**Background**

Owners of 1/24-scale radio-controlled rock crawlers buy better chassis once they start to compete. We are a small specialist maker and sell through hobby dealers. We want a solid-axle crawler chassis kit with its steering fitted. The owner adds motor, gearbox, driveshafts, wheels, battery, radio and body.

**Goals**

- Carry 250 g of owner's equipment.
- Pass 0.1 N m to the wheels of each axle, even if one wheel takes it all.
- Steer 35° each way against 55 N mm at the kingpins, with both tyres scrubbing on rock.
- Let each axle twist 20° either way.
- Standing loaded on 55 mm tyres, clear the ground by 15 mm under the axles and 20 mm under the belly.
- The body lifts off without tools.

**Constraints**

- 200 kits a year, sold to users of 14 and over.
- Shelf price about €550, of which the dealer keeps 30%. No investment that needs more than one year's sales to recover.
- Wheelbase 155 to 165 mm, to suit existing bodies. Mass without the owner's equipment at most 200 g.
- Wheels: 7 mm hex socket, 3 mm centre hole, web 0.8 to 1.6 mm.
- Gearbox: two M1.4 screws 10 mm apart along the belly, with 2 mm of sideways adjustment.
- Driveshafts: 2.5 mm bores with a set screw. The rear one needs a housing for two 4 x 8 x 3 mm bearings, adjustable by 5 mm along the vehicle.
- Steering supply: 6 V, 1.2 A, from a three-pin receiver socket.
- Rock dust and grit; no wading. Owners must be able to clean and regrease the gears without taking the suspension apart.
- Dealers show the chassis belly up, without wheels, on miniature jack stands with 7.6 mm saddles, axles 44 mm above the counter.

# The design

## What the rock asks for

The chassis may weigh 200 g and carries 250 g. I estimate 175 g, so the load cases use 425 g, or 4.2 N. That weight can rest on one wheel, one link or one edge of the belly. The drive adds 0.1 N m per axle, possibly through one wheel. On 55 mm tyres, 15 mm of clearance lets an axle reach 12.5 mm below its own centreline.

## Getting the driveshaft out of the rocks

| Axle gear | Lowest point below axle line | Verdict |
|---|---|---|
| Bevel pair, module 0.7, 10:26 | 9.1 + 0.3 + 1.5 wall = 10.9 mm | fits, but the driveshaft runs at axle height |
| Worm under the wheel | 14.2 mm | leaves 13.3 mm of clearance: fails |
| Worm over the wheel | 9.1 mm | chosen; the shaft enters 8.8 mm above the axle |

The worm has five starts and the wheel 13 teeth, so the ratio is 2.6. Its 30° lead angle lets the wheels turn the motor, so the crawler can be pushed. At the wheel's 5.25 mm pitch radius, 100 N mm gives 19 N of thrust. The worm's shoulders pass this to a ball bearing at each end, with 0.1 mm of float.

Both gears are case-hardened steel, because the unthroated wheel touches the worm at a point. I estimate 1600 MPa there at full torque, still to be tested. Handbooks allow such teeth about 1500 MPa for long life, so their hours at full torque have to be worked out before release. There is no differential: both shafts plug into one square in the wheel. The square end of a shaft, 1.95 mm across, sees 100 / (0.208 x 1.95³) = 65 MPa in shear.

## Holding an axle that twists

A single crosswise bar could hold the axle sideways. A 40 mm bar shifts it 1.3 mm for 10 mm of lift, and at the front it would compete with the steering for room. Four links per axle need no bar: the lower pair converges at the skid and the upper pair at the axle. All are 1.5 x 3 mm stainless strip on edge, arched away from the ground. The rear lower link is 91.5 mm between eyes. With the whole weight on its middle it sees 4.2 x 91.5 / 4 / 2.25 = 43 MPa.

The shocks stand outside the rails, 28.5 mm long closed and 42 mm open. Springs of 0.43 mm wire, 7.2 mm across with 8 coils, give 79,000 x 0.43⁴ / (8 x 6.77³ x 8) = 0.14 N/mm.

At 33 mm a front spring pushes 1.7 N and a rear one 1.5 N, more than the payload needs. A shorter spring that gave only the needed 1.1 N would be about 26 mm long when free. A fully open shock leaves it 26.8 mm, so it would rattle loose. I keep springs of 30 and 28.5 mm and put a rubber band beside each shock, which takes off about 0.6 N.

## Steering that ignores the suspension

A servo on the frame would steer the wheels whenever the axle rises. I put it on the axle and accept the unsprung mass.

- **Angle:** the horn is 14.9 mm long and turns 25° each way, which moves its end 6.3 mm. The knuckle arms are 10.3 mm long, so the knuckles turn 36° to 40°. A solid stop stands at 40°.
- **Torque:** near full lock the arm's lever shrinks to 7.6 mm. The link then carries 55 / 7.6 = 7.2 N, and a straight pull needs 7.2 x 13.5 = 98 N mm at the servo. The drag link's slant raises that to an estimated 105. The servo is rated at 100 and stalls at 300.

The drive passes each kingpin through a pinned ball joint centred on the kingpin line.

## A frame without moulds

A moulded tub would be light and quick to build. If its mould cost €6,000, each kit would carry €30 of it in the first year, and every change would cost again. Two flat rails 35 mm apart, with printed pieces between them, need no moulds, only drilling jigs.

The skid has slots that let the gearbox shift 2.4 mm sideways. The carrier housing for the rear driveshaft slides 14 - 1.5 - 5.2 = 7.3 mm in the rails' slots. Printed sliders beside the skid widen the belly to 69 mm. Magnets could hold the body, and the age limit of 14 allows them, with a warning. A small child in the owner's home could still swallow two and be badly hurt, so the body sits on four pairs of hook-and-loop pads, 10 mm across, glued to the flat faces of the tray and the rear brace. Grit can clog such pads, so their hold has to be tested.

## Pieces for 200 kits

| Pieces | Material | Process, and what it asks |
|---|---|---|
| Rails | aluminium 7075-T6, 1.5 mm | laser-cut; close-set holes drilled in a jig |
| Skid, sliders, tray, carrier housing, braces | PETG | printed on a flat face; screw holes drilled, bearing seats milled |
| Links | stainless 304, 1.5 mm | laser-cut; eyes reamed to 3 mm |
| Axle housings, gear covers, knuckles, steering links, link mounts, calipers | aluminium 6061-T6 | milled; pockets open toward the tool |
| Worms, worm wheels | 16MnCr5 | cut or hobbed, case-hardened, journals ground |
| Axle shafts, joints | 42CrMo4, bought hardened and tempered | turned, then milled |
| Pivot and shock balls | brass C360 | turned in one set-up |
| Bearing rings | brass C260, 0.8 mm | laser-cut, drilled |
| Shock bodies, glands, collars, rod ends | aluminium 6061-T6 | turned; eyes milled |
| Shock rods; guides | stainless 303; acetal | cut from polished bar; turned |
| Springs | spring steel | coiled |
| Wheel hubs, cap nuts | aluminium 6061-T6 | turned; flats milled |
| Bushes, spacers; pistons | stainless 303; brass C360 | turned |

One gear cover serves both axles, and so do one worm and one wheel.

Bought parts are the servo, ten shielded 3 x 6 x 2 bearings, four flanged 4 x 7 x 2 bearings, O-rings, bands, hook-and-loop pads, pins, screws, nuts, washers and the four display stands.

## The one loose cable

The servo's three-core lead runs from the front axle to the frame with slack for the axle's movement. It ends in a keyed three-pin plug. There are no hoses; the shock oil stays inside the shocks.

## Building it, and opening it again

1. Pin the lower links in the skid, then add the rails with the upper links on them. The sliders follow, since they cover the lower links' screws.
2. Fit tray, carrier housing, braces and hook-and-loop pads.
3. Lay each worm and wheel into its housing, grease them and close the cover. Add the link mounts and the servo.
4. Hang the axles on their links and fit the shocks.
5. Insert the rear shafts and fit their wheel ends. Slide in each front shaft with its joint, knuckle and wheel end already built on, then fit the steering links.

For service, the driveshaft comes off first; then four screws free a gear cover while mounts and links stay in place. Once the shafts are drawn, the gears lift out together.

## Check against the brief

The model below still has the front shock positions that miss the twist and the 14.9 mm horn, and it lacks the shock ties for display; it can't be released until all three are put right.

| Target | Verdict |
|---|---|
| 250 g payload | to be worked out again for the moved front shocks: with the payload centred over the skid, the four shocks now lift about 3.0 N at 33 mm, for 2.5 N of payload plus the frame, but the new lean takes off 2 x 1.1 x (0.90 - 0.69) = 0.5 N until the bands are weakened |
| 0.1 N m per axle | shafts met: 65 MPa in the square, where the steel yields in shear at 375 MPa or more; life of the teeth and the front joints to be tested |
| Steering 35°, 55 N mm | angle met: 36° at the worst knuckle; torque to be tested, since near full lock it slightly exceeds the servo's rated 100 N mm, though not its stall torque. First the horn must shrink to about 13 mm and turn 29°, which needs 7.2 x 11.4 = 82 N mm before the slant; the drag link has to be redrawn to suit |
| Axle twist 20° | **front missed:** 13.5 / (2 x 26.7 x 0.90) gives 16°; rear about 21°, to be tested |
| 15 mm under the axles | met: 16.8 mm under the kingpin screws |
| 20 mm under the belly | met: 25 mm or more |
| Body off without tools | met, as the pads pull apart by hand; their hold in grit is to be tested |
| Wheelbase 155 to 165 mm | met: 160 mm, and within 1 mm of it when loaded |
| At most 200 g | estimated 175 g; to be weighed |
| Wheels, gearbox, driveshafts, receiver | met: 7 mm hex, 2.96 mm wheel seat, webs of 0.8 to 1.6 mm; gearbox screws 10 mm apart with 2.4 mm of shift; 2.5 mm worm ends, two 8 x 3 mm bearing seats with 7.3 mm of slide; servo for 6 V, 1.2 A |
| Grit; gear service | service met; sealing to be tested, since the bearings nearest the grit are shielded but nothing is watertight |
| Display on stands | 7.2 mm nuts fit the 7.6 mm saddles, but **44 mm missed:** unloaded, the springs lower the frame until its pads touch the counter, then lift the front axle off its stands with 2 x (1.9 - 0.6) x 0.90 = 2.3 N, more than the chassis weighs. A removable tie on each shock, not in the model yet, must hold it at 31.6 mm in front and 30.2 mm at the rear |
| Price | not costed: the dealer's share leaves 0.7 x 550 = €385 a kit, less VAT, against which pieces, assembly and jigs have to be priced before release; served by printed frame pieces, laser-cut links and shared axle parts, with no moulds |

The front twist is the main trade-off: the shocks stand wide on the axle, and their stroke runs out first. Their upper ends must move rearward and toward the belly on the rails, so that they lean more at the same length and the factor of 0.90 falls to 13.5 / (2 x 26.7 x tan 20°) = 0.69 or less. That costs front lift, which weaker bands can give back; their pull and the room round the shocks have to be worked out. So has the swing of the balls, which ends at about 20° in the shocks and 24° in the links. Solid drive also makes the tyres scrub in turns. Tyre clearance at full lock depends on the wheels' offset and must be tried with the common ones.

design.py (build123d, millimetres) builds the pieces and their assembly, and ends with product, the parts list, where each made piece names the folder of its shop programs. Its other words: bodies: what moves as one, the first standing still; joins: how the copies of a body hold; joints: a tree, each at 0 in the pose drawn; stops: copies that meet at the end of a range; loops: pins that close a linkage; couples: gears, screws, belts and cables; springs: their two ends; cables: drawn only; order: each copy with the way it comes from, and how far; show: about six seconds of the product at work; prop: only held or worked on; yearly: how many are made in a year; spec: the ratings, loads, sizes and flows of such a product; drives: what moves each axis; tools: tool points with their payload. Part 1 of 3:

FILE: design.py
"""Micro rock crawler chassis with two worm-drive solid axles, belly up on four jack stands.

x runs to the rear and z toward the belly; +y is the vehicle's left side.
The pieces of an axle have x toward the skid and their origin on the axle's line.
"""
import math
from collections import defaultdict

from build123d import *


X, Y, Z = Vector(1, 0, 0), Vector(0, 1, 0), Vector(0, 0, 1)
SIDES = (1, -1)
ON_BASE = (Align.CENTER, Align.CENTER, Align.MIN)
UNDER_BASE = (Align.CENTER, Align.CENTER, Align.MAX)

# Threads (diameter, pitch) and fasteners. In metal, M1.4 is tightened to 0.04 N m, and screws, pistons and rod ends get medium thread locker
M1_4, M1_6, M2, M5_FINE, M6_FINE = (1.4, 0.3), (1.6, 0.35), (2, 0.4), (5, 0.5), (6, 0.5)
CLEAR_D = 1.5  # clearance hole for M1.4
PILOT_D = 1.1  # an M1.4 screw forms its own thread in the printed pieces
HEAD_D, HEAD_H, HEAD_KEY = 2.6, 1.4, 1.3  # DIN 912 M1.4
HEAD_SEAT_D = 2.9
NUT_AF, NUT_H = 3, 1.2  # DIN 934 M1.4
RING_SCREW_L, LOW_HEAD_D, LOW_HEAD_H = 2.5, 2, 0.7
PIN_D, HUB_PIN_L, JOINT_PIN_L = 1, 6, 5.8
LEAD_IN, SEAT_LEAD_IN = 0.2, 0.3  # chamfers on shafts and in bores

# Vehicle
WHEELBASE, AXLE_HEIGHT = 160, 44
PAYLOAD_KG = 0.25
REAR_TILT = 8  # the rear worm's nose leans toward the rails

# Rails
RAIL_GAP, RAIL_T, RAIL_CORNER_R = 35, 1.5, 1.5
RAIL_IN, RAIL_OUT = RAIL_GAP / 2, RAIL_GAP / 2 + RAIL_T
RAIL_BELLY = [(-73, 9.5), (-62, 12.5), (-48, 27.5), (-40.5, 37.5), (-35.8, 44.2), (-33, 46.5), (-16, 40.4),
              (-9.7, 36), (-6.5, 32.8), (3, 27.8), (13, 23.2), (47, 22.8), (66.3, 22.4)]
RAIL_BACK = [(66.3, 12.2), (46, 12.2), (33, 11.2), (28.5, 15.5), (15, 16.5), (5.5, 19.5), (-0.5, 22.7), (-12.8, 27.7),
             (-16.5, 33.5), (-33.5, 39.5), (-37.5, 32.5), (-44, 22.5), (-54.5, 10), (-55.5, 4), (-73, 4)]
FRONT_UPPER_HOLE, REAR_UPPER_HOLE, FRONT_SHOCK_HOLE = (-39, 36), (-10.8, 29.4), (-60.3, 11)
SPARE_HOLES = [(-37, 39), (-13, 34.2), (-10.3, 33.8), (-12.2, 31.7), (-9.2, 31.5), (-6.7, 30.4), (-63.9, 9.5), (-70, 6.5)]
TRAY_HOLES = [(-57.8, 6.5), (-67, 6.5)]
GRID_X, GRID_Z, GRID_PITCH, GRID_RISE, GRID_COLUMNS = 32.9, 14.4, 3.1, 3, 11
GRID = [[(GRID_X + (k + row % 2 / 2) * GRID_PITCH, GRID_Z + row * GRID_RISE) for k in range(GRID_COLUMNS - row % 2)] for row in range(3)]
BRACE_HOLES, TAIL_HOLES, REAR_SHOCK_HOLE = [GRID[0][0], GRID[0][3]], GRID[0][-2:], GRID[2][8]
SLOT_X, SLOT_Z, SLOT_L = 21, 20, 14
ACCESS_D = 2.8  # the lower links' screws come out through the rail, behind the slider

# Skid and sliders: origin on the belly face, in the middle of the skid's and on the inner edge of a slider's
SKID_AT, SKID_ANGLE = (-24.1, 0, 43.3), 20
SKID_L, SKID_T, SKID_NOSE, SKID_HEEL, SKID_CORNER_R = 21.6, 6, 2, 0.8, 1.5
SKID_PIVOT_X, SKID_PIVOT_Y, SKID_PIVOT_Z = 7.5, 6.4, -2.5
SKID_WAIST, SKID_TONGUE_R, SKID_HEAD_SEAT = 8.4, (3.4, 2.4), 11
POCKET_PLAY, EAR_PLAY = 0.3, 0.04  # beside a ball, in a printed pocket and between milled ears
GEARBOX_X, GEARBOX_PLAY, GEARBOX_SEAT_W, GEARBOX_SEAT_H = 5, 2.4, 2.8, 1.4
SLIDER_SCREW_X, SLIDER_SCREW_Z, SLIDER_SEAT, SLIDER_GROOVE_D = 4, -2.9, 4, 4.4
SLIDER_W, SLIDER_FLAT, SLIDER_EDGE_Z = 15.5, 5, -4
SLIDER_NOSE_X, SLIDER_NOSE_Y, SLIDER_NOTCH, SLIDER_TAIL = -6.6, 7, (16.4, 1.7), (25.5, -4.5)

# Cross pieces: origin in the middle of the face that looks toward the body
TRAY_AT, TRAY_L, TRAY_FLOOR, TRAY_NOSE_T = (-69.3, 0, 3), 27.4, 2.6, 3.8
TRAY_RAMP, TRAY_WALL, TRAY_WALL_H, TRAY_WALL_FROM = (-2.2, 4.8), 4, 6, -3
CARRIER_AT, CARRIER_L, CARRIER_NOSE, CARRIER_SCREW_PITCH = (19.3, 0, 10.5), 9.6, 1, 5.2
CARRIER_RISE, CARRIER_D, CARRIER_FLOOR, CARRIER_WALL, CARRIER_WALL_H, CARRIER_BLEND_R = 9, 10.4, 2.4, 3.2, 12.6, 2
CARRIER_RAMP, CARRIER_LAND, CARRIER_LEAD_IN = 40, 0.6, 0.5  # a leaning upper link slides off the sloped top of each wall, and past the screws' tips, which end inside it
CARRIER_BORE, CARRIER_SEAT, CARRIER_WAIST = 8, 3, 6.4  # takes two MR84 bearings 4 x 8 x 3
BRACE_AT, BRACE_L, BRACE_FLOOR, BRACE_WALL, BRACE_WALL_H = (37.6, 0, 9.5), 15.6, 3, 3.6, 8
TAIL_AT, TAIL_L, TAIL_FLOOR, TAIL_WALL, TAIL_WALL_H = (62.3, 0, 11), 6.8, 2.6, 3.6, 5.6
CROSS_SCREW_L, CROSS_R, BRACE_EDGE_R, TAIL_EDGE_R = 5, 1.2, 0.6, 1.1
WASHER_D, WASHER_T = 3, 0.5  # under the heads that stand on a slot
BODY_PAD_D, BODY_PAD_H, BODY_PAD_Y, TRAY_PAD_X = 10, 2.4, 8, -8  # hook-and-loop pads for the body, each a closed pair; a child could swallow magnets

# Pivot balls and links
BALL_D, BALL_W, BALL_NECK_D, BALL_FLANGE_T, BALL_BORE = 2.95, 5.2, 2.1, 0.4, 1.45
BALL_FOOT_D, BALL_FLANGE_D = 2.8, 3.6  # the foot passes the eye and stands on the mount; the flange doesn't, and keeps the eye on
SHOCK_BALL_NECK_D = 2.3  # a shock's ball bears more and swings less than a link's
LOWER_SCREW_L, UPPER_SCREW_L = 10, 8
BALL_COVE_R, BALL_RING, BALL_RING_AT = 0.5, (2, 1), 1.7  # the rings only centre the eye on the ball; they seal nothing
LINK_T, LINK_W, EYE_D, EYE_BORE, EYE_BLEND_R = 1.5, 3, 5, 3, 2
LINK_KNEES = {"Front lower link": ([(21, -3.2)], 60), "Front upper link": ([(15, -0.6)], 60),
              "Rear lower link": ([(27, -15), (62, -16.2)], 25), "Rear upper link": ([(27, -11.2)], 60)}  # the rear pair clears at full twist

# Gears: a five-start worm and a 13-tooth wheel, 2.6 to 1, both case-hardened; each gear case is packed with 0.3 ml of MoS2 lithium grease, NLGI 2
MODULE, PRESSURE_ANGLE, BACKLASH, WHEEL_FOOT = 0.7, 20, 0.08, 0.2
WORM_STARTS, WORM_LEAD, WORM_PITCH_R, WORM_W, WORM_GROOVE, WORM_FLANKS = 5, 12.7, 3.5, 6.6, 0.7, 46
WHEEL_TEETH, WHEEL_HELIX, WHEEL_W, WHEEL_SQUARE, WHEEL_PILOT_D = 13, 30, 4.4, 2, 2.1
WHEEL_SHOULDER_D, WHEEL_MOUTH_D, WHEEL_MOUTH_L = 4.7, 2.9, 1.3  # the mouth in each hub guides a shaft to the square
WORM_Z, WORM_SHOULDER_D, WORM_FLOAT = -8.8, 4, 0.1  # the shoulders take the worm's 19 N of thrust to the bearings' inner rings
INPUT_D, INPUT_FROM, INPUT_TO, INPUT_FLAT = 2.5, 10.3, 14, 0.4
BEARING_BORE, BEARING_D, BEARING_W, BEARING_RACE_D, BEARING_SHOULDER_D = 3, 6, 2, 4.1, 5.4  # 673ZZ, shielded against grit
SPOOL_BORE, SPOOL_D, SPOOL_RACE_D, SPOOL_FLANGE_D, SPOOL_FLANGE_T = 4, 7, 4.8, 8.2, 0.6  # MF74, as wide as a 673ZZ: the wheel's own two bearings
BEARING_SEAT_D, SLIP_JOURNAL_D = BEARING_D - 0.01, BEARING_BORE - 0.01  # worm and stub axle slide into bearings that are pressed into masked, bare seats (N7)
TUBE_SEAT_D, TUBE_SEAT_L, PRESS_JOURNAL_D = BEARING_D + 0.02, BEARING_W + 0.05, BEARING_BORE + 0.004  # a rear shaft slides in with its bearing pressed on (k5)
CRADLE_D, WHEEL_HUB_D = SPOOL_D + 0.02, SPOOL_BORE + 0.004  # the wheel is laid into its cradles with its bearings pressed on (k5)
WORM_BEARING_X, WHEEL_BEARING_Y, SEAT_RELIEF = 4, 2.45, 0.5  # inner faces of the bearings

# Gear case and cover
CASE_FACE, CASE_BACK, CASE_TOP, CASE_BOTTOM, CASE_HALF, CASE_CORNER_R, CASE_BLEND_R = 4.7, -7.5, 9, -14.2, 7.3, 1, 0.8
CASE_CROWN, CASE_SHOULDER, CASE_BROW, CASE_CHEEK = 3.7, 4.9, (-1.5, 4), (-4.5, 3.5)
WORM_ROOM_D, WHEEL_ROOM_W, WHEEL_ROOM_R = 8.8, 6.2, 1.6  # the wheel's bearings bear on its room's sides with their flanges
WHEEL_ROOM = [(-2.6, 6.5), (-3.9, 5.9), (-4.9, 5.1), (-6.3, 4.1)]  # floor and walls of each step, 0.3 clear of the teeth
CRADLE_TO, CRADLE_END_R, PAD_TO, PAD_W = 6.5, 2, 4.7, 4  # a pad on the cover shuts each cradle
COVER_SCREWS = [(s * y, z) for y, z in ((4.4, 5.8), (5.7, -10.2)) for s in SIDES]
COVER_SEAT, COVER_NOTCH_D, COVER_TOP, COVER_RIDGE, COVER_KNEE = 5.9, 3.4, 10, 2.6, (9.2, 2)
COVER_CHIN = [(1.3, -14), (3, -12.7), (CASE_HALF, -11.2)]  # passes the servo mount's lugs and links when the cover is drawn off
COVER_ROOM, COVER_ROOM_X, COVER_SHAFT_HOLE = 4.4, 6.3, 3.2
COVER_SPIGOT_X, COVER_SPIGOT_TOP, COVER_SPIGOT_PLAY = 3.9, -4.9, 0.06
MOUNT_SCREW_X, MOUNT_SCREW_Y, MOUNT_RIB, MOUNT_RIB_H, MOUNT_PLAY = -2, 5.7, 1.5, 1.4, 0.05

# Axle tubes
TUBE_D, COLLAR_D, COLLAR_TO = 8.2, 10.4, 8.6
TRUSS_X, TRUSS_T, TRUSS_FLARE = -5.7, 2.4, (-8, 6.3, 15)
STEER_STOP = (-5.9, 31.3)  # the front truss ends where a knuckle's arm meets it at full lock
EAR_AT, EAR_R, EAR_INNER_T, EAR_OUTER_T = (7.8, 1.5), 2.2, 2.8, 1.5
EAR_FOOT_R, EAR_ROOT_X, EAR_ROOT_R, WEB_INSET = 3.7, 1.7, 2.2, (-0.1, -0.5)
FRONT_EAR_Y, REAR_EAR_Y = 18.7, 21.7
TAB_T, FRONT_TAB, REAR_TAB = 2.8, (6.5, 24.1, -4.5), (-1.4, 26.7, -7.6)  # the outer faces, at the shock screws
FLANGE_FROM, AXLE_END = 42.6, 45.6
SLEEVE_D, SLEEVE_FROM, YOKE_FROM = 9.2, 30.5, 33.8
KINGPIN_Y, YOKE_R, YOKE_IN, YOKE_OUT, GUSSET_T, GUSSET_FOOT = 38, 2.6, 4.2, 7.2, 2.2, (24, 3.8)

# Knuckles and steering
RUN_GAP = 0.1
LUG_TOP, LUG_HALF, LUG_TIP = 10, 3, (1, 35.3)
KNUCKLE_FROM, KNUCKLE_BOSS_FROM, KNUCKLE_WAIST = 41, 44.2, 3.5
BUSH_BORE, BUSH_D, BUSH_L = 2.5, 2.45, 2.1
TIE_FLANGE_D, TIE_FLANGE_T = 4, 0.5  # the flanges of its two bushes keep the tie rod on the arms
ARM_AT, ARM_R, ARM_T = (-10.3, 38.5), 2.3, 2.8
TIE_X, TIE_CRANK_Y, TIE_W, TIE_T, TIE_CHAMFER, DRAG_AT = -12.6, 26, 2.8, 2.6, 0.4, (-10.8, -30.5)
TIE_TOP, TIE_BUSH_L = -ARM_T - RUN_GAP, TIE_T + 2 * RUN_GAP
DRAG_W, DRAG_EYE_L = 2.6, 4
STEER_RANGE = 25  # the radio's end points at the servo: the knuckles turn 35 degrees and more, just short of their stops
LOCK_IN, LOCK_OUT = 40, 42  # one arm meets its stop, and the tie rod holds the other knuckle

# Servo, with its output along z and the underside of its ears on z = 0
SERVO_L, SERVO_W, SERVO_UP, SERVO_DOWN, SERVO_AXIS = 22.8, 12.2, 6.8, 15.9, 6.1
SERVO_EARS, SERVO_EAR_T, SERVO_HOLES, SERVO_BOSS_D, SERVO_BOSS_H, SERVO_GEAR_D = 32.3, 2.5, 27.8, 11.6, 4, 5.6
SPLINE_D, SPLINE_H, SPLINE_TEETH, SPLINE_DEPTH = 4.8, 3, 21, 0.25  # 21-tooth micro servo spline
WIRE_D, LEAD_EXIT, PLUG_SIZE, PLUG_AT = 1.1, 4, (14, 7.8, 2.6), (-26, 14)  # three-pin receiver plug
SERVO_X, SERVO_Y = -2.2, SERVO_L / 2 - SERVO_AXIS
PLATE_T, PLATE_HALF, PLATE_X, PLATE_WAIST, PLATE_R = 3, 17, (-5.5, 8), (5.5, 11.8), 1
PLATE_HOLE_X, PLATE_HOLE_PITCH, PLATE_HOLE_Y = -0.5, 3.1, 14.7
PLATE_BOTTOM = CASE_BOTTOM - PLATE_T
SERVO_GAP = 0.6  # under the mount, for the upper links' eyes
SERVO_Z = PLATE_BOTTOM - SERVO_GAP - SERVO_W / 2
FRONT_LUG, FRONT_LUG_T, FRONT_LUG_R = (12, 5.8, -14.8), 2.6, 1.9
POST_L, POST_W, POST_FROM, POST_H = 6.6, 5.4, 11.6, 9.6
HORN_L, HORN_HUB_D, HORN_HUB_L, HORN_T, HORN_SOCKET, HORN_TIP_R = 14.9, 7.4, 4.2, 3.1, 2.5, 2.3
HORN_SPLINE_D, HORN_HOLE_D, HORN_CHIP_ROOM = SPLINE_D + 0.05, 2.2, 0.5  # the pilot goes deeper than the broach
RISER_LUG, RISER_PITCH, RISER_X, RISER_BOTTOM, RISER_FOOT_X, RISER_FOOT_T = (5.6, 6.4, -19.6), 2.8, (0.6, 10.6), -22, (-4.5, 4.5), 2.5

# Shafts and their joints, which take the gears' grease
SHAFT_D, END_FLOAT, HUB_SEAT_D = 4.4, 0.15, 2.96
SQUARE_FROM, SQUARE_TO, SQUARE_PLAY, SHAFT_PILOT_D, SHAFT_POINT = 0.2, 3.6, 0.05, 2.8, 0.7
JOINT_BALL_D, JOINT_NECK_D, JOINT_NECK_L, JOINT_SLOT, JOINT_SWING = 3.96, 2.1, 4, 1.1, 45
BARREL_BORE, BARREL_D, BARREL_L, JOINT_PIN_HOLE = 2, 1.96, 3.3, 1.05
CUP_D, CUP_BORE, CUP_RIM, CUP_FLOOR, CUP_BACK, CUP_MOUTH = 6, 4.1, 1.3, 2.1, 2.8, 0.7
CUP_SLEEVE_D, CUP_SLEEVE_BORE, CUP_SLEEVE_L = 7, 5.97, 3
WHEEL_SEAT_TO = 52.9  # stands proud of the hex and centres a wheel with a 7 mm hex socket and a 3 mm centre hole
FRONT_STUB, REAR_STUB = (SLIP_JOURNAL_D, 56.6), (PRESS_JOURNAL_D, 57.4)  # journal and tip; both nuts clamp a wheel's web of 0.8 to 1.6
THREAD_RELIEF, THREAD_CORE_D = 0.9, 1.5

# Axle ends
RING_D, RING_T, RING_BORE, RING_SCREW_R = 11.2, 0.8, 5.2, 4.35
SCALLOP_R, SCALLOP_DEPTH, SCALLOPS = 1.6, 0.4, 8
DISC_D, DISC_T, DISC_FROM, HUB_SPIGOT_D = 18, 1, 47.6, 4
HEX_AF, HEX_TO, HEX_CHAMFER, HUB_PIN_Y = 7, 52.4, 0.5, 50.5  # 7 mm wheel hex
VENTS, VENT_D, VENT_HOLES, VENT_SLOT = 6, 1, [(5.2, 0), (5.8, 24)], (7.2, 42, 2.6, 55)  # radius, angle; and the slot's length and lean
CAP_D, CAP_L, CAP_AF, CAP_FLAT_L, CAP_FLAT_R, CAP_RECESS, CAP_SCREWED = 7.2, 6, 6.5, 3, 1, (5, 0.6), 4.2  # for a 6.5 mm socket
FRONT_CAP_Y, REAR_CAP_Y = HEX_TO, 54.8  # with no wheels on, the rear nuts are only run on by hand
CALIPER_R, CALIPER_ARC, CALIPER_Y, CALIPER_CORNER_R, CALIPER_DIP = (6.4, 11.4), 84, (42, 51), 1.2, 5
CALIPER_SLOT, CALIPER_SLOT_R, CALIPER_WINDOW = (47.1, 48.9), 9.4, (3.4, 2.6, 1.1)
CALIPER_LUG, CALIPER_LUG_W, CALIPER_FOOT_W, CALIPER_FOOT_R = 8.4, 8, 9.4, 0.8  # its foot stands on a flat this far from the axle's line
CALIPER_SCREW_L, CALIPER_SCREW_PITCH, CALIPER_SCREW_Y, CALIPER_SEAT = 4, 5, 44.1, 9.6  # two screws go in from the rim, each beside a window

# Shocks, along z from the upper eye; two thirds full of 200 cSt silicone oil, with air for the rod to displace
SHOCK_CLOSED, SHOCK_OPEN = 28.5, 42
SHOCK_EYE_D, SHOCK_EYE_W, SHOCK_EYE_RECESS_D, SHOCK_FLAT_TO = 6.2, 2.8, 4.4, 2.7
SHOCK_HEAD_TO, SHOCK_THREAD_FROM, SHOCK_THREAD_TO, SHOCK_END = 7.4, 8.5, 15, 19.3
SHOCK_RELIEF_D, SHOCK_RING, THREAD_CHAMFER, RUN_OUT = 5.1, (5, 1), 0.3, 1.2
SHOCK_BORE, SHOCK_FLOOR = 3.5, 3.3
GLAND_D, GLAND_L, GLAND_ENGAGED, GLAND_BORE = 5.9, 3.1, 2.8, 1.7
SEAL, SEAL_BORE, SEAL_ROOM, GUIDE_D, GUIDE_L, GUIDE_BORE = (1.6, 0.8), 3, 1, 4.4, 1.6, 1.65  # a soft ring, squeezed 12%, drags about 0.3 N
PISTON_D, PISTON_AF, PISTON_T, ROD_D, ROD_THREAD_L = 3.44, 3, 1.6, 1.6, 2.4
SEAT_D, SEAT_T, SEAT_AT, SEAT_SPIGOT, ROD_END_D, ROD_END_W, ROD_NECK_D = 7.6, 0.8, 5.3, (6.2, 0.8), 5.8, 2.8, 3.6
ROD_END_FLAT_TO = 3.2
PRELOAD_D, PRELOAD_L, PRELOAD_AT = 7.6, 1.7, 8.2  # the collar is jammed against its O-ring, which is rolled along behind it to set the ride height
SPRING_D, SPRING_WIRE, SPRING_COILS = 7.2, 0.43, 8  # 0.14 N/mm, from 0.017 inch music wire, the thinnest that coils to this diameter
SPRING_FREE = {"front": 30, "rear": 28.5}  # on its wheels, with the payload, each shock stands about 33 long, a third of its stroke off the stop; a hanging axle opens it to 40 or more
SPACER_D, SPACER_L, BAND_CORD = 2.6, 2, 0.75  # the band as stretched

# Jack stands
STAND_Y, STAND_FOOT, STAND_NECK, STAND_WALL = 55.5, (15.4, 13.4), (7.6, 7), 1.4
STAND_LEGS_H, STAND_H, STAND_PAD, STAND_PAD_H = 16, 21, 3, 1.6
STAND_WINDOW, STAND_ARCH = (9.4, 4.6, 3, 12), (7.4, 6)  # lower and upper width, sill and head; width and height
PAWL_X, PAWL_Z, PAWL_CHEEK = 2.5, 18.6, 1.6
COLUMN_W, COLUMN_T, COLUMN_FROM, COLUMN_PLAY, NOTCH_PITCH, NOTCHES = 4.6, 4, 12, 0.2, 3, 6
SADDLE_W, SADDLE_T, SADDLE_TOP = 10, 1.8, -0.8
HANDLE_D, HANDLE_R, HANDLE_Y, HANDLE_X, HANDLE_GRIP = 1.6, 2, 5.6, -7, 7


def polar(r, angle):
    return r * math.cos(math.radians(angle)), r * math.sin(math.radians(angle))


def both(spots):
    """These points and their mirror images on the other side of the vehicle."""
    return [(x, s * y, z) for x, y, z in spots for s in SIDES]


def side_plane(y):
    """A sketch plane along the vehicle at y, with x and z as its axes; it faces -y."""
    return Plane.XZ.offset(-y)


def bore(spots, way, d, depth):
    with Locations(*[Plane(spot, z_dir=way) for spot in spots]):
        Cylinder(d / 2, depth, align=ON_BASE, mode=Mode.SUBTRACT)


def lead_in(spots, way, d, size=SEAT_LEAD_IN):
    with Locations(*[Plane(spot, z_dir=way) for spot in spots]):
        Cone(d / 2 + size, d / 2 - size, 2 * size, align=ON_BASE, mode=Mode.SUBTRACT)


def tap_drill(thread):
    return round(thread[0] - thread[1], 2)


def blind_depths(thread, engaged):
    """How deep the thread and its core hole go for a screw that enters this far."""
    return engaged + 1.6 * thread[1], engaged + 3.2 * thread[1]


def tapped(spots, way, thread, engaged):
    threaded, drilled = blind_depths(thread, engaged)
    bore(spots, way, thread[0], threaded)
    bore(spots, way, tap_drill(thread), drilled)


def hull(*discs):
    """The outline round two discs, each (x, y, radius)."""
    (ax, ay, ar), (bx, by, br) = discs
    heading = math.degrees(math.atan2(by - ay, bx - ax))
    spread = math.degrees(math.acos((ar - br) / math.hypot(bx - ax, by - ay)))
    a1, a0, a2 = [Vector(ax, ay) + Vector(polar(ar, heading + turn)) for turn in (spread, 180, -spread)]
    b1, b0, b2 = [Vector(bx, by) + Vector(polar(br, heading + turn)) for turn in (spread, 0, -spread)]
    with BuildSketch() as outline:
        with BuildLine():
            ThreePointArc(a1, a0, a2)
            Line(a2, b2)
            ThreePointArc(b2, b0, b1)
            Line(b1, a1)
        make_face()
    return outline.sketch


def shape(corners, radius=0):
    """A closed outline through these corners, all rounded alike."""
    turning = sum(a[0] * b[1] - b[0] * a[1] for a, b in zip(corners, [*corners[1:], corners[0]]))
    with BuildSketch() as outline:
        Polygon(*(corners if turning > 0 else corners[::-1]), align=None)
        if radius:
            fillet(outline.vertices(), radius)
    return outline.sketch


def mirrored(half):
    return [*half, *[(-a, b) for a, b in reversed(half)]]


def turned(profile, axis=Axis.Z):
    """Revolves corners (radius, place along the axis) into the piece in work."""
    plane = Plane.XZ if axis == Axis.Z else Plane.XY
    revolve(plane * shape(profile), axis)


# ---------------------------------------------------------------- frame

SKID_PLACE = Pos(SKID_AT) * Rot(0, SKID_ANGLE, 0)


def spot(place, *point):
    return (place * Pos(*point)).position


SKID_PIVOTS = [(s * SKID_PIVOT_X, SKID_PIVOT_Z) for s in SIDES]
ACCESS_HOLES = [(p.X, p.Z) for p in (spot(SKID_PLACE, x, 0, z) for x, z in SKID_PIVOTS)]
SLIDER_HOLES = [(p.X, p.Z) for p in (spot(SKID_PLACE, s * SLIDER_SCREW_X, 0, SLIDER_SCREW_Z) for s in SIDES)]
CARRIER_HOLES = [(CARRIER_AT[0] + s * CARRIER_SCREW_PITCH / 2, SLOT_Z) for s in SIDES]
RAIL_HOLES = [FRONT_UPPER_HOLE, REAR_UPPER_HOLE, FRONT_SHOCK_HOLE, *SPARE_HOLES, *TRAY_HOLES, *SLIDER_HOLES, *GRID[0], *GRID[1], *GRID[2]]


def make_rail():
    with BuildPart() as rail:
        with BuildSketch():
            add(shape(RAIL_BELLY + RAIL_BACK, RAIL_CORNER_R))
            with Locations(*RAIL_HOLES):
                Circle(CLEAR_D / 2, mode=Mode.SUBTRACT)
            with Locations(*ACCESS_HOLES):
                Circle(ACCESS_D / 2, mode=Mode.SUBTRACT)
            with Locations((SLOT_X, SLOT_Z)):
                SlotOverall(SLOT_L, CLEAR_D, mode=Mode.SUBTRACT)
        extrude(amount=RAIL_T)
    return rail.part


SKID_PILOT_DEPTH = 5.5


def make_skid():
    end, tongue = SKID_L / 2, SKID_PIVOT_Y - BALL_W / 2
    with BuildPart() as skid:
        with BuildSketch() as plan:
            Rectangle(SKID_L, RAIL_GAP)
            with GridLocations(SKID_L + SKID_WAIST, 2 * SKID_PIVOT_Y + POCKET_PLAY, 2, 2):
                Rectangle(SKID_L, BALL_W + POCKET_PLAY, mode=Mode.SUBTRACT)  # link pockets
            for k, radius in zip((0, -1), SKID_TONGUE_R):
                fillet(plan.vertices().group_by(Axis.X)[k].filter_by_position(Axis.Y, -tongue - 0.1, tongue + 0.1), radius)
            fillet([v for v in plan.vertices() if abs(v.X) > end - 0.01 and tongue + 1 < abs(v.Y) < RAIL_IN - 1], SKID_CORNER_R)
        extrude(amount=-SKID_T)
        ramps = shape([(-end, -SKID_NOSE), (SKID_NOSE - end, 0), (end - SKID_HEEL, 0), (end, -SKID_HEEL), (end, -SKID_T), (-end, -SKID_T)])
        extrude(Plane.XZ * ramps, RAIL_GAP, both=True, mode=Mode.INTERSECT)
        for width, depth in ((GEARBOX_SEAT_W, GEARBOX_SEAT_H), (CLEAR_D, SKID_T)):  # slots for the gearbox screws
            with BuildSketch():
                with GridLocations(2 * GEARBOX_X, 0, 2, 1):
                    SlotCenterToCenter(GEARBOX_PLAY, width, rotation=90)
            extrude(amount=-depth, mode=Mode.SUBTRACT)
        for s in SIDES:
            pivots = [(x, s * RAIL_IN, z) for x, z in SKID_PIVOTS]
            bore(pivots, -s * Y, HEAD_SEAT_D, RAIL_IN - SKID_HEAD_SEAT)
            bore(pivots, -s * Y, CLEAR_D, RAIL_IN - SKID_PIVOT_Y)
            bore(pivots, -s * Y, PILOT_D, RAIL_IN)
            bore([(k * SLIDER_SCREW_X, s * RAIL_IN, SLIDER_SCREW_Z) for k in SIDES], -s * Y, PILOT_D, SKID_PILOT_DEPTH)
    return skid.part


def make_left_slider():
    nose, (tail, tail_z), (notch_x, notch_y) = -SKID_L / 2, SLIDER_TAIL, SLIDER_NOTCH
    with BuildPart() as slider:
        with BuildSketch() as plan:
            add(shape([(nose, 0), (notch_x, 0), (notch_x, notch_y), (tail, notch_y), (tail, SLIDER_W), (SLIDER_NOSE_X, SLIDER_W), (nose, SLIDER_NOSE_Y)]))
            fillet(plan.vertices().group_by(Axis.Y)[-1], SKID_CORNER_R)
        extrude(amount=-SKID_T)
        with BuildSketch(Plane.XZ) as side:
            add(shape([(nose, -SKID_NOSE), (nose + SKID_NOSE, 0), (-nose - SKID_NOSE, 0), (tail, tail_z), (tail, -SKID_T), (nose, -SKID_T)]))
            fillet(side.vertices().group_by(Axis.Y)[-1], SKID_NOSE)
        extrude(amount=-SLIDER_W, mode=Mode.INTERSECT)
        with BuildSketch(Plane.YZ) as front:
            add(shape([(0, 0), (SLIDER_FLAT, 0), (SLIDER_W, SLIDER_EDGE_Z), (SLIDER_W, -SKID_T), (0, -SKID_T)]))
            fillet(front.vertices().group_by(Axis.Y)[-1].sort_by(Axis.X)[-1], SLIDER_FLAT)
        extrude(amount=tail, both=True, mode=Mode.INTERSECT)
        screws = [(k * SLIDER_SCREW_X, SLIDER_W, SLIDER_SCREW_Z) for k in SIDES]
        bore(screws, -Y, SLIDER_GROOVE_D, SLIDER_W - SLIDER_SEAT)
        bore(screws, -Y, CLEAR_D, SLIDER_W)
    return slider.part


def make_right_slider():
    with BuildPart() as slider:
        add(make_left_slider().mirror(Plane.XZ))
    return slider.part


def channel(floor, wall, height):
    """The section of a cross piece: a floor between two walls that lie against the rails."""
    with BuildSketch() as section:
        add(shape(mirrored([(RAIL_IN, 0), (RAIL_IN, height), (RAIL_IN - wall, height), (RAIL_IN - wall, floor)])))
        fillet([v for v in section.vertices() if abs(v.X) < RAIL_IN - 0.1], CROSS_R)
    return section.sketch


def pilots(holes, origin, side):
    """Where these holes of a rail meet a cross piece."""
    return [(x - origin[0], side * RAIL_IN, z - origin[2]) for x, z in holes]


PILOT_DEPTH = CROSS_SCREW_L - RAIL_T + 0.6
TRAY_PADS, BRACE_PADS = both([(TRAY_PAD_X, BODY_PAD_Y, 0)]), both([(0, BODY_PAD_Y, 0)])


def make_front_tray():
    end = TRAY_L / 2
    with BuildPart() as tray:
        floor = shape([(-end, 0), (end, 0), (end, TRAY_FLOOR), (TRAY_RAMP[1], TRAY_FLOOR), (TRAY_RAMP[0], TRAY_NOSE_T), (-end, TRAY_NOSE_T)])
        extrude(Plane.XZ * floor, RAIL_IN, both=True)
        extrude(Plane.YZ.offset(TRAY_WALL_FROM) * channel(TRAY_FLOOR, TRAY_WALL, TRAY_WALL_H), end - TRAY_WALL_FROM)
        fillet(tray.edges().filter_by(Axis.Z).group_by(Axis.X)[0], 2 * CROSS_R)
        for s in SIDES:
            bore(pilots(TRAY_HOLES, TRAY_AT, s), -s * Y, PILOT_D, PILOT_DEPTH)
    return tray.part


def make_carrier_housing():
    ramp_foot = CARRIER_WALL_H - (CARRIER_WALL - CARRIER_LAND) * math.tan(math.radians(CARRIER_RAMP))
    with BuildPart() as carrier:
        with BuildSketch(Plane.YZ) as section:
            add(channel(CARRIER_FLOOR, CARRIER_WALL, CARRIER_WALL_H))
            add(shape(mirrored([(RAIL_IN - CARRIER_WALL, ramp_foot), (RAIL_IN - CARRIER_LAND, CARRIER_WALL_H)])), mode=Mode.SUBTRACT)
            chamfer([v for v in section.vertices() if abs(v.X) > RAIL_IN - 0.1 and v.Y > ramp_foot], CARRIER_LEAD_IN)  # leads it in between the rails
            Rectangle(CARRIER_BORE, CARRIER_RISE, align=(Align.CENTER, Align.MIN))
            with Locations((0, CARRIER_RISE)):
                Circle(CARRIER_D / 2)
            fillet([v for v in section.vertices() if abs(abs(v.X) - CARRIER_BORE / 2) < 0.01], CARRIER_BLEND_R)
        extrude(amount=CARRIER_L / 2, both=True)
        with Locations(Plane((CARRIER_L / 2, 0, CARRIER_RISE), z_dir=X)):
            Cylinder(CARRIER_D / 2, CARRIER_NOSE, align=ON_BASE)
        for s in SIDES:
            mouth = [(s * CARRIER_L / 2 + CARRIER_NOSE * (s > 0), 0, CARRIER_RISE)]
            bore(mouth, -s * X, CARRIER_BORE, CARRIER_SEAT)
            lead_in(mouth, -s * X, CARRIER_BORE)
            bore(pilots(CARRIER_HOLES, CARRIER_AT, s), -s * Y, PILOT_D, PILOT_DEPTH)
        with Locations(Plane((CARRIER_SEAT - CARRIER_L / 2, 0, CARRIER_RISE), z_dir=X)):  # this shoulder prints as a cone
            Cone(CARRIER_BORE / 2, CARRIER_WAIST / 2, CARRIER_BORE - CARRIER_WAIST, align=ON_BASE, mode=Mode.SUBTRACT)
        bore([(CARRIER_L / 2, 0, CARRIER_RISE)], -X, CARRIER_WAIST, CARRIER_L)
    return carrier.part


def rounded_channel(length, floor, wall, height, radius):
    """A cross piece whose upper edges are rounded at both ends."""
    with BuildPart() as cross:
        extrude(Plane.YZ * channel(floor, wall, height), length / 2, both=True)
        fillet([e for e in cross.edges() if abs(e.center().X) > 0.1 and abs(e.center().Y) < RAIL_IN - 0.1 and e.center().Z > 0.1], radius)
    return cross.part


def make_rear_brace():
    with BuildPart() as brace:
        add(rounded_channel(BRACE_L, BRACE_FLOOR, BRACE_WALL, BRACE_WALL_H, BRACE_EDGE_R))
        for s in SIDES:
            bore(pilots(BRACE_HOLES, BRACE_AT, s), -s * Y, PILOT_D, PILOT_DEPTH)
    return brace.part


def make_tail_brace():
    with BuildPart() as brace:
        add(rounded_channel(TAIL_L, TAIL_FLOOR, TAIL_WALL, TAIL_WALL_H, TAIL_EDGE_R))
        for s in SIDES:
            bore(pilots(TAIL_HOLES, TAIL_AT, s), -s * Y, PILOT_D, PILOT_DEPTH)
    return brace.part


# ---------------------------------------------------------------- links

FRONT = Pos(-WHEELBASE / 2, 0, AXLE_HEIGHT)
REAR = Pos(WHEELBASE / 2, 0, AXLE_HEIGHT) * Rot(0, 0, 180) * Rot(0, REAR_TILT, 0)


def on_rail(hole, y):
    return Vector(hole[0], y, hole[1])


def on_side(point, side):
    return Vector(point.X, side * abs(point.Y), point.Z)


# The centres of the balls at the frame and at the axle
LINK_ENDS = {
    "Front lower link": (spot(SKID_PLACE, -SKID_PIVOT_X, SKID_PIVOT_Y, SKID_PIVOT_Z), spot(FRONT, EAR_AT[0], FRONT_EAR_Y, EAR_AT[1])),
    "Rear lower link": (spot(SKID_PLACE, SKID_PIVOT_X, SKID_PIVOT_Y, SKID_PIVOT_Z), spot(REAR, EAR_AT[0], -REAR_EAR_Y, EAR_AT[1])),
    "Front upper link": (on_rail(FRONT_UPPER_HOLE, RAIL_IN - BALL_W / 2), spot(FRONT, Vector(FRONT_LUG) + Y * BALL_W / 2)),
    "Rear upper link": (on_rail(REAR_UPPER_HOLE, RAIL_IN - BALL_W / 2), on_side(spot(REAR, Vector(RISER_LUG) + Y * BALL_W / 2), 1)),
}
SHOCK_Y = RAIL_OUT + SPACER_L + BALL_W / 2
SHOCK_ENDS = {
    "front": (on_rail(FRONT_SHOCK_HOLE, SHOCK_Y), spot(FRONT, Vector(FRONT_TAB) + Y * BALL_W / 2)),
    "rear": (on_rail(REAR_SHOCK_HOLE, SHOCK_Y), on_side(spot(REAR, Vector(REAR_TAB) + Y * BALL_W / 2), 1)),
}


def span(ends):
    return (ends[1] - ends[0]).length


def make_link(name):
    length, (knees, radius) = span(LINK_ENDS[name]), LINK_KNEES[name]
    eyes = [Vector(0, 0), Vector(length, 0)]
    with BuildPart() as link:
        with BuildSketch() as outline:
            with BuildLine():
                FilletPolyline(eyes[0], *knees, eyes[1], radius=radius)
                offset(amount=LINK_W / 2, side=Side.BOTH)
            make_face()
            with Locations(*eyes):
                Circle(EYE_D / 2)
            necks = [v for v in outline.vertices() for eye, knee in zip(eyes, (knees[0], knees[-1]))
                     if abs((Vector(v) - eye).length - EYE_D / 2) < 0.01 and abs((Vector(v) - eye).cross((Vector(knee) - eye).normalized()).length - LINK_W / 2) < 0.01]
            fillet(necks, EYE_BLEND_R)
            with Locations(*eyes):
                Circle(EYE_BORE / 2, mode=Mode.SUBTRACT)
        extrude(amount=LINK_T / 2, both=True)
    return link.part


def make_front_lower_link():
    return make_link("Front lower link")


def make_front_upper_link():
    return make_link("Front upper link")


def make_rear_lower_link():
    return make_link("Rear lower link")


def make_rear_upper_link():
    return make_link("Rear upper link")


def make_ball(neck_d):
    with BuildPart() as ball:
        with BuildSketch(Plane.XZ) as section:
            Circle(BALL_D / 2)
            Rectangle(neck_d, BALL_W)
            fillet([v for v in section.vertices() if 0.1 < abs(v.Y) < BALL_D / 2], BALL_COVE_R)
            for s, d in zip(SIDES, (BALL_FLANGE_D, BALL_FOOT_D)):
                with Locations((0, s * (BALL_W - BALL_FLANGE_T) / 2)):
                    Rectangle(d, BALL_FLANGE_T)
            with Locations((BALL_BORE / 2, 0)):
                Rectangle(BALL_D, BALL_W, align=(Align.MIN, Align.CENTER), mode=Mode.INTERSECT)
        revolve(axis=Axis.Z)
    return ball.part


def make_pivot_ball():
    return make_ball(BALL_NECK_D)


def make_shock_ball():
    return make_ball(SHOCK_BALL_NECK_D)


# ---------------------------------------------------------------- axle housings

CASE_ROOF = [(CASE_HALF, CASE_SHOULDER), (CASE_CROWN, CASE_TOP)]
CASE_OUTLINE, COVER_OUTLINE = mirrored([(CASE_HALF, CASE_BOTTOM), *CASE_ROOF]), mirrored([*COVER_CHIN, *CASE_ROOF])
COVER_SCREW_L, MOUNT_SCREW_L, MOUNT_SEAT = 5, 5, 1.5
COVER_ENGAGED, MOUNT_ENGAGED = COVER_SCREW_L - (COVER_SEAT - CASE_FACE), MOUNT_SCREW_L - (PLATE_T - MOUNT_SEAT)
RING_ENGAGED, CALIPER_ENGAGED = RING_SCREW_L - RING_T, CALIPER_SCREW_L - (CALIPER_SEAT - CALIPER_LUG)
RING_SCREWS = [polar(RING_SCREW_R, 45 + 90 * k) for k in range(4)]
MOUNT_SCREWS = both([(MOUNT_SCREW_X, MOUNT_SCREW_Y, CASE_BOTTOM)])
FRONT_CALIPER, REAR_CALIPER = -CALIPER_DIP, 180 + CALIPER_DIP


def radial(angle):
    return X.rotate(Axis.Y, -angle)


def caliper_screws(angle, reach, side=1):
    """Where the lines of a caliper's two screws are this far out."""
    return [radial(angle) * reach + radial(angle + 90) * (k * CALIPER_SCREW_PITCH / 2) + Y * side * CALIPER_SCREW_Y for k in SIDES]


def caliper_lug(angle, start):
    """Adds the lug that carries a caliper, with its two threads."""
    with BuildSketch() as lug:
        with PolarLocations(CALIPER_LUG / 2, 1, start_angle=angle):
            Rectangle(CALIPER_LUG, CALIPER_LUG_W)
    extrude(side_plane(AXLE_END) * lug.sketch, AXLE_END - start)
    tapped(caliper_screws(angle, CALIPER_LUG), -radial(angle), M1_4, CALIPER_ENGAGED)


def scalloped():
    """The outline of the bearing ring and of the flange under it."""
    with BuildSketch() as outline:
        Circle(RING_D / 2)
        with PolarLocations(RING_D / 2 + SCALLOP_R - SCALLOP_DEPTH, SCALLOPS, start_angle=180 / SCALLOPS):
            Circle(SCALLOP_R, mode=Mode.SUBTRACT)
    return outline.sketch


def gear_case():
    with BuildPart() as case:
        extrude(Plane.YZ.offset(CASE_BACK) * shape(CASE_OUTLINE, CASE_CORNER_R), CASE_FACE - CASE_BACK)
        brow = shape([(CASE_BROW[0], CASE_TOP), (CASE_BACK, CASE_TOP), (CASE_BACK, CASE_BROW[1])])
        extrude(Plane.XZ * brow, CASE_HALF, both=True, mode=Mode.SUBTRACT)
        for s in SIDES:
            cheek = shape([(CASE_CHEEK[0], s * CASE_HALF), (CASE_BACK, s * CASE_HALF), (CASE_BACK, s * CASE_CHEEK[1])])
            extrude(cheek, -CASE_BOTTOM, both=True, mode=Mode.SUBTRACT)
        fillet(case.faces().filter_by(lambda face: face.normal_at().X < -0.1 and face.normal_at().Z > 0.1).edges(), CASE_BLEND_R)
        Cylinder(COLLAR_D / 2, 2 * COLLAR_TO, rotation=(90, 0, 0))
        with Locations((CASE_FACE, 0, 0)):
            Box(COLLAR_D, 2 * COLLAR_TO, COLLAR_D, align=(Align.MIN, Align.CENTER, Align.CENTER), mode=Mode.SUBTRACT)
    return case.part


def ear_holes(ear_y, tab):
    """The link screw's clearance hole and thread and the shock screw's thread: start on the left side, and depth."""
    outer = ear_y + BALL_W / 2 + EAR_OUTER_T
    return ((EAR_AT[0], outer, EAR_AT[1]), EAR_OUTER_T), ((EAR_AT[0], ear_y - BALL_W / 2, EAR_AT[1]), EAR_INNER_T), (tab, TAB_T)


def axle_tube(end, ear_y, tab):
    """The left tube with its two link ears and its shock tab."""
    with BuildPart() as tube:
        with Locations(Plane((0, CASE_HALF, 0), z_dir=Y)):
            Cylinder(TUBE_D / 2, end - CASE_HALF, align=ON_BASE)
        with BuildPart():
            inner, outer = ear_y - BALL_W / 2 - EAR_INNER_T, ear_y + BALL_W / 2 + EAR_OUTER_T
            extrude(side_plane(outer + EAR_ROOT_R) * hull((0, 0, EAR_FOOT_R), (*EAR_AT, EAR_R)), outer - inner + 2 * EAR_ROOT_R)
            with BuildSketch():
                for y, width in ((inner - BALL_W, BALL_W), (ear_y - BALL_W / 2, BALL_W + EAR_PLAY), (outer, BALL_W)):
                    with Locations((EAR_ROOT_X, y)):
                        RectangleRounded(2 * TUBE_D, width, EAR_ROOT_R, align=Align.MIN)
            extrude(amount=TUBE_D, both=True, mode=Mode.SUBTRACT)
        extrude(side_plane(tab[1]) * hull((0, 0, EAR_FOOT_R), (tab[0], tab[2], EAR_R)), TAB_T)
        if tab[0] > TUBE_D / 2:  # a web joins the outer ear to a tab that stands right under it
            centres = [EAR_AT, (tab[0], tab[2])]
            web = shape([(0, 0), centres[0], *[(x + EAR_R + WEB_INSET[0], z + WEB_INSET[1]) for x, z in centres], centres[1]])
            extrude(side_plane(outer) * web, EAR_OUTER_T - EAR_PLAY)
        for (start, depth), d in zip(ear_holes(ear_y, tab), (CLEAR_D, M1_4[0], M1_4[0])):
            bore([start], -Y, d, depth)
    return tube.part


def cradles():
    """The half-round trough in which the wheel's bearings lie; it is open toward the cover."""
    with BuildPart() as trough:
        with BuildSketch() as plan:
            RectangleRounded(CRADLE_D, 2 * CRADLE_TO, CRADLE_END_R)
        extrude(plan.sketch.rotate(Axis.Y, 90), CASE_FACE, dir=X)
        revolve(split(plan.sketch, Plane.YZ, mode=Mode.PRIVATE), Axis.Y)
    return trough.part


def housing(left, mouth, mouth_d):
    """The gear case between this tube and its mirror image, with the room and the seats for the gears."""
    with BuildPart() as axle:
        add(gear_case())
        add(left)
        add(left.mirror(Plane.XZ))
        for floor, wall in WHEEL_ROOM:
            with BuildSketch(Plane.YZ.offset(floor)):
                RectangleRounded(WHEEL_ROOM_W, 2 * wall, WHEEL_ROOM_R)
            extrude(amount=CASE_FACE - floor, mode=Mode.SUBTRACT)
        add(cradles(), mode=Mode.SUBTRACT)
        worm = [(CASE_FACE, 0, WORM_Z)]
        bore(worm, -X, WORM_ROOM_D, CASE_FACE + WORM_BEARING_X)
        bore(worm, -X, BEARING_SEAT_D, CASE_FACE + WORM_BEARING_X + BEARING_W)
        bore(worm, -X, BEARING_SHOULDER_D, CASE_FACE + WORM_BEARING_X + BEARING_W + SEAT_RELIEF)
        lead_in([(-WORM_BEARING_X, 0, WORM_Z)], -X, BEARING_SEAT_D)
        for s in SIDES:
            bore([(0, 0, 0)], s * Y, BEARING_SHOULDER_D, AXLE_END)
            bore([(0, s * mouth, 0)], -s * Y, mouth_d, TUBE_SEAT_L)
            lead_in([(0, s * mouth, 0)], -s * Y, mouth_d)
        tapped([(CASE_FACE, y, z) for y, z in COVER_SCREWS], -X, M1_4, COVER_ENGAGED)
        tapped(MOUNT_SCREWS, Z, M1_4, MOUNT_ENGAGED)
    return axle.part


def make_front_housing():
    with BuildPart() as left:
        add(axle_tube(YOKE_FROM, FRONT_EAR_Y, FRONT_TAB))
        truss = shape([(0, CASE_CHEEK[1]), (STEER_STOP[0], CASE_CHEEK[1]), STEER_STOP, (0.2 - SLEEVE_D / 2, YOKE_FROM - 0.5), (0, YOKE_FROM - 0.5)])
        extrude(truss, TRUSS_T / 2, both=True)
        with Locations(Plane((0, SLEEVE_FROM, 0), z_dir=Y)):
            Cylinder(SLEEVE_D / 2, YOKE_FROM - SLEEVE_FROM, align=ON_BASE)
        with BuildSketch() as prong:
            with Locations((0, (SLEEVE_FROM + KINGPIN_Y + YOKE_R) / 2)):
                Rectangle(2 * YOKE_R, KINGPIN_Y + YOKE_R - SLEEVE_FROM)
            fillet(prong.vertices().group_by(Axis.Y)[-1], YOKE_R - 0.1)
        with BuildPart(mode=Mode.PRIVATE) as yoke:
            extrude(prong.sketch, YOKE_OUT, both=True)
            side = shape([(SLEEVE_FROM, -YOKE_IN), (YOKE_FROM, -YOKE_OUT), (AXLE_END, -YOKE_OUT), (AXLE_END, -YOKE_IN), (YOKE_FROM, -YOKE_IN),
                          (YOKE_FROM, YOKE_IN), (AXLE_END, YOKE_IN), (AXLE_END, YOKE_OUT), (YOKE_FROM, YOKE_OUT), (SLEEVE_FROM, YOKE_IN)])
            extrude(Plane.YZ * side, YOKE_R, both=True, mode=Mode.INTERSECT)
        add(yoke.part)
        gusset = shape([(GUSSET_FOOT[0], 0), (YOKE_FROM, 0), (YOKE_FROM, YOKE_OUT), GUSSET_FOOT])
        extrude(Plane.YZ * gusset, GUSSET_T / 2, both=True)
        bore([(0, KINGPIN_Y, YOKE_OUT)], -Z, M1_4[0], 2 * YOKE_OUT)
    return housing(left.part, YOKE_FROM, BEARING_SHOULDER_D)

def make_rear_housing():
    flare_x, flare_from, flare_to = TRUSS_FLARE
    with BuildPart() as left:
        add(axle_tube(FLANGE_FROM, REAR_EAR_Y, REAR_TAB))
        truss = shape([(0, 0), (flare_x, 0), (flare_x, flare_from), (TRUSS_X, flare_to), (TRUSS_X, FLANGE_FROM), (0, FLANGE_FROM)])
        extrude(truss, TRUSS_T / 2, both=True)
        extrude(side_plane(AXLE_END) * scalloped(), AXLE_END - FLANGE_FROM)
        caliper_lug(REAR_CALIPER, FLANGE_FROM)
        tapped([(x, AXLE_END, z) for x, z in RING_SCREWS], -Y, M1_4, RING_ENGAGED)
    return housing(left.part, AXLE_END, TUBE_SEAT_D)


def make_gear_cover():
    with BuildPart() as cover:
        extrude(Plane.YZ.offset(CASE_FACE) * shape(COVER_OUTLINE, CASE_CORNER_R), COVER_TOP - CASE_FACE)
        brow = shape([(COVER_SEAT, CASE_TOP), COVER_KNEE, (COVER_TOP, WORM_Z + WORM_ROOM_D / 2), (COVER_TOP, CASE_TOP)])
        extrude(Plane.XZ * brow, CASE_HALF, both=True, mode=Mode.SUBTRACT)
        for s in SIDES:
            cheek = shape([(COVER_SEAT, s * CASE_HALF), (COVER_TOP, s * CASE_HALF), (COVER_TOP, s * COVER_RIDGE)])
            extrude(cheek, -CASE_BOTTOM, both=True, mode=Mode.SUBTRACT)
        with BuildSketch(Plane.YZ.offset(COVER_SEAT)):
            for y, z in COVER_SCREWS:
                add(hull((y, z, COVER_NOTCH_D / 2), (y + math.copysign(COVER_NOTCH_D, y), z + math.copysign(COVER_NOTCH_D, z), COVER_NOTCH_D)))
        extrude(amount=COVER_TOP - COVER_SEAT, mode=Mode.SUBTRACT)
        with BuildSketch(Plane.YZ.offset(COVER_SPIGOT_X)):  # spigot in the worm's bore
            with Locations((0, WORM_Z)):
                Circle((WORM_ROOM_D - COVER_SPIGOT_PLAY) / 2)
            Rectangle(WORM_ROOM_D, -2 * COVER_SPIGOT_TOP, mode=Mode.SUBTRACT)
        extrude(amount=CASE_FACE - COVER_SPIGOT_X)
        with BuildSketch() as pad:  # holds a bearing of the wheel in its cradle
            Rectangle(CASE_FACE, PAD_W, align=(Align.MIN, Align.CENTER))
            Circle(CRADLE_D / 2, mode=Mode.SUBTRACT)
        for s in SIDES:
            extrude(side_plane(s * PAD_TO) * pad.sketch, s * (PAD_TO - WHEEL_ROOM_W / 2))
        with BuildSketch(Plane.YZ.offset(CASE_FACE)):
            RectangleRounded(WHEEL_ROOM_W, 2 * COVER_ROOM, WHEEL_ROOM_R)
        extrude(amount=COVER_ROOM_X - CASE_FACE, mode=Mode.SUBTRACT)
        worm = [(0, 0, WORM_Z)]
        bore(worm, X, BEARING_SEAT_D, WORM_BEARING_X + BEARING_W)
        bore(worm, X, BEARING_SHOULDER_D, WORM_BEARING_X + BEARING_W + SEAT_RELIEF)
        lead_in([(COVER_SPIGOT_X, 0, WORM_Z)], X, BEARING_SEAT_D)
        bore(worm, X, COVER_SHAFT_HOLE, COVER_TOP)
        lead_in([(COVER_TOP, 0, WORM_Z)], -X, COVER_SHAFT_HOLE)
        bore([(CASE_FACE, y, z) for y, z in COVER_SCREWS], X, CLEAR_D, COVER_SEAT - CASE_FACE)
    return cover.part


# ---------------------------------------------------------------- gears and shafts

WHEEL_PITCH_R = WHEEL_TEETH * MODULE / math.cos(math.radians(WHEEL_HELIX)) / 2
WORM_ROOT_R, WORM_TIP_R, WHEEL_TIP_R = WORM_PITCH_R - 1.25 * MODULE, WORM_PITCH_R + MODULE, WHEEL_PITCH_R + MODULE


def helical(teeth, lead, width, radii, half_tooth):
    """Right-handed teeth about z, centred on z = 0, where a tooth points along +x; half_tooth gives degrees at a radius."""
    twist, step, root, tip = 360 * width / lead, 360 / teeth, radii[0], radii[-1]
    with BuildSketch() as section:
        with BuildLine():
            for k in range(teeth):
                middle = step * k - twist / 2
                rising, falling = [[polar(r, middle + s * half_tooth(r)) for r in radii] for s in (-1, 1)]
                Spline(*rising)
                ThreePointArc(rising[-1], polar(tip, middle), falling[-1])
                Spline(*falling[::-1])
                ThreePointArc(falling[0], polar(root, middle + step / 2), polar(root, middle + step - half_tooth(root)))
        make_face()
    return Solid.extrude_linear_with_rotation(Pos(0, 0, -width / 2) * section.face(), (0, 0, 0), (0, 0, width), twist)


def worm_threads():
    """Straight-sided in a section through the axis."""
    def half_thread(r):
        groove = WORM_GROOVE + 2 * (r - WORM_ROOT_R) * math.tan(math.radians(WORM_FLANKS / 2))
        return 180 / WORM_STARTS - 180 * groove / WORM_LEAD

    return helical(WORM_STARTS, WORM_LEAD, WORM_W, [WORM_ROOT_R + (WORM_TIP_R - WORM_ROOT_R) * k / 5 for k in range(6)], half_thread)


def wheel_teeth():
    """Involute, as hobbed."""
    helix = math.radians(WHEEL_HELIX)
    pressure = math.atan(math.tan(math.radians(PRESSURE_ANGLE)) / math.cos(helix))
    base, root = WHEEL_PITCH_R * math.cos(pressure), WHEEL_PITCH_R - 1.25 * MODULE

    def half_tooth(r):
        roll = math.acos(min(base / r, 1))
        thinning = BACKLASH / math.cos(helix) / 2 / WHEEL_PITCH_R
        foot = WHEEL_FOOT / root * (r == root)
        return math.degrees(math.pi / 2 / WHEEL_TEETH - thinning + foot + math.tan(pressure) - pressure - math.tan(roll) + roll)

    radii = [root, (root + base) / 2, *[base + (WHEEL_TIP_R - base) * k / 5 for k in range(6)]]
    return helical(WHEEL_TEETH, 2 * math.pi * WHEEL_PITCH_R / math.tan(helix), WHEEL_W, radii, half_tooth)


WORM_TAIL, WORM_SHOULDER = -WORM_BEARING_X - BEARING_W, WORM_BEARING_X - WORM_FLOAT / 2
WORM_TAIL_END = [(SLIP_JOURNAL_D / 2 - LEAD_IN, WORM_TAIL), (SLIP_JOURNAL_D / 2, WORM_TAIL + LEAD_IN)]
WORM_INPUT_END = [(INPUT_D / 2 - LEAD_IN, INPUT_TO), (INPUT_D / 2, INPUT_TO - LEAD_IN), (INPUT_D / 2, INPUT_FROM), (SLIP_JOURNAL_D / 2, INPUT_FROM - LEAD_IN)]


def make_worm():
    with BuildPart() as worm:
        turned([(0, WORM_TAIL), *WORM_TAIL_END, *WORM_INPUT_END[::-1], (0, INPUT_TO)])
        with Locations((0, INPUT_D / 2 - INPUT_FLAT, INPUT_FROM + LEAD_IN)):  # flat for the driveshaft's set screw
            Box(INPUT_D, INPUT_D, INPUT_TO, align=(Align.CENTER, Align.MIN, Align.MIN), mode=Mode.SUBTRACT)
        Cylinder(WORM_SHOULDER_D / 2, 2 * WORM_SHOULDER)
        add(worm_threads())
    return worm.part


WHEEL_END = WHEEL_BEARING_Y + BEARING_W + LEAD_IN


def make_worm_wheel():
    """A spool: its hubs run in two bearings, and both shafts plug into its square."""
    with BuildPart() as wheel:
        Cylinder(WHEEL_HUB_D / 2, 2 * WHEEL_END)
        chamfer(wheel.edges().filter_by(GeomType.CIRCLE), LEAD_IN)
        Cylinder(WHEEL_SHOULDER_D / 2, 2 * WHEEL_BEARING_Y)
        add(wheel_teeth())
        with BuildSketch():
            Rectangle(WHEEL_SQUARE, WHEEL_SQUARE)
            Circle(WHEEL_PILOT_D / 2)
        extrude(amount=WHEEL_END, both=True, mode=Mode.SUBTRACT)
        for s in SIDES:
            bore([(0, 0, s * WHEEL_END)], -s * Z, WHEEL_MOUTH_D, WHEEL_MOUTH_L)
            lead_in([(0, 0, s * WHEEL_END)], -s * Z, WHEEL_MOUTH_D, LEAD_IN)
    return wheel.part


SHAFT_SHOULDER = WHEEL_END + END_FLOAT
SHAFT_INNER_END = [(0, SQUARE_FROM), (SHAFT_PILOT_D / 2 - SHAFT_POINT, SQUARE_FROM), (SHAFT_PILOT_D / 2, SQUARE_FROM + SHAFT_POINT), (SHAFT_PILOT_D / 2, SHAFT_SHOULDER),
                   (SHAFT_D / 2 - LEAD_IN, SHAFT_SHOULDER), (SHAFT_D / 2, SHAFT_SHOULDER + LEAD_IN)]


def wheel_end(shoulder, stub):
    """Corners (radius, y) of a shaft from its outer bearing's shoulder to the tip of its thread."""
    (journal_d, tip), seat_to, core = stub, WHEEL_SEAT_TO, THREAD_CORE_D / 2
    return [(journal_d / 2, shoulder), (journal_d / 2, AXLE_END), (HUB_SEAT_D / 2, AXLE_END + LEAD_IN), (HUB_SEAT_D / 2, seat_to - LEAD_IN),
            (HUB_SEAT_D / 2 - LEAD_IN, seat_to), (core, seat_to), (core, seat_to + THREAD_RELIEF), (M2[0] / 2, seat_to + THREAD_RELIEF),
            (M2[0] / 2, tip - LEAD_IN), (M2[0] / 2 - LEAD_IN, tip), (0, tip)]
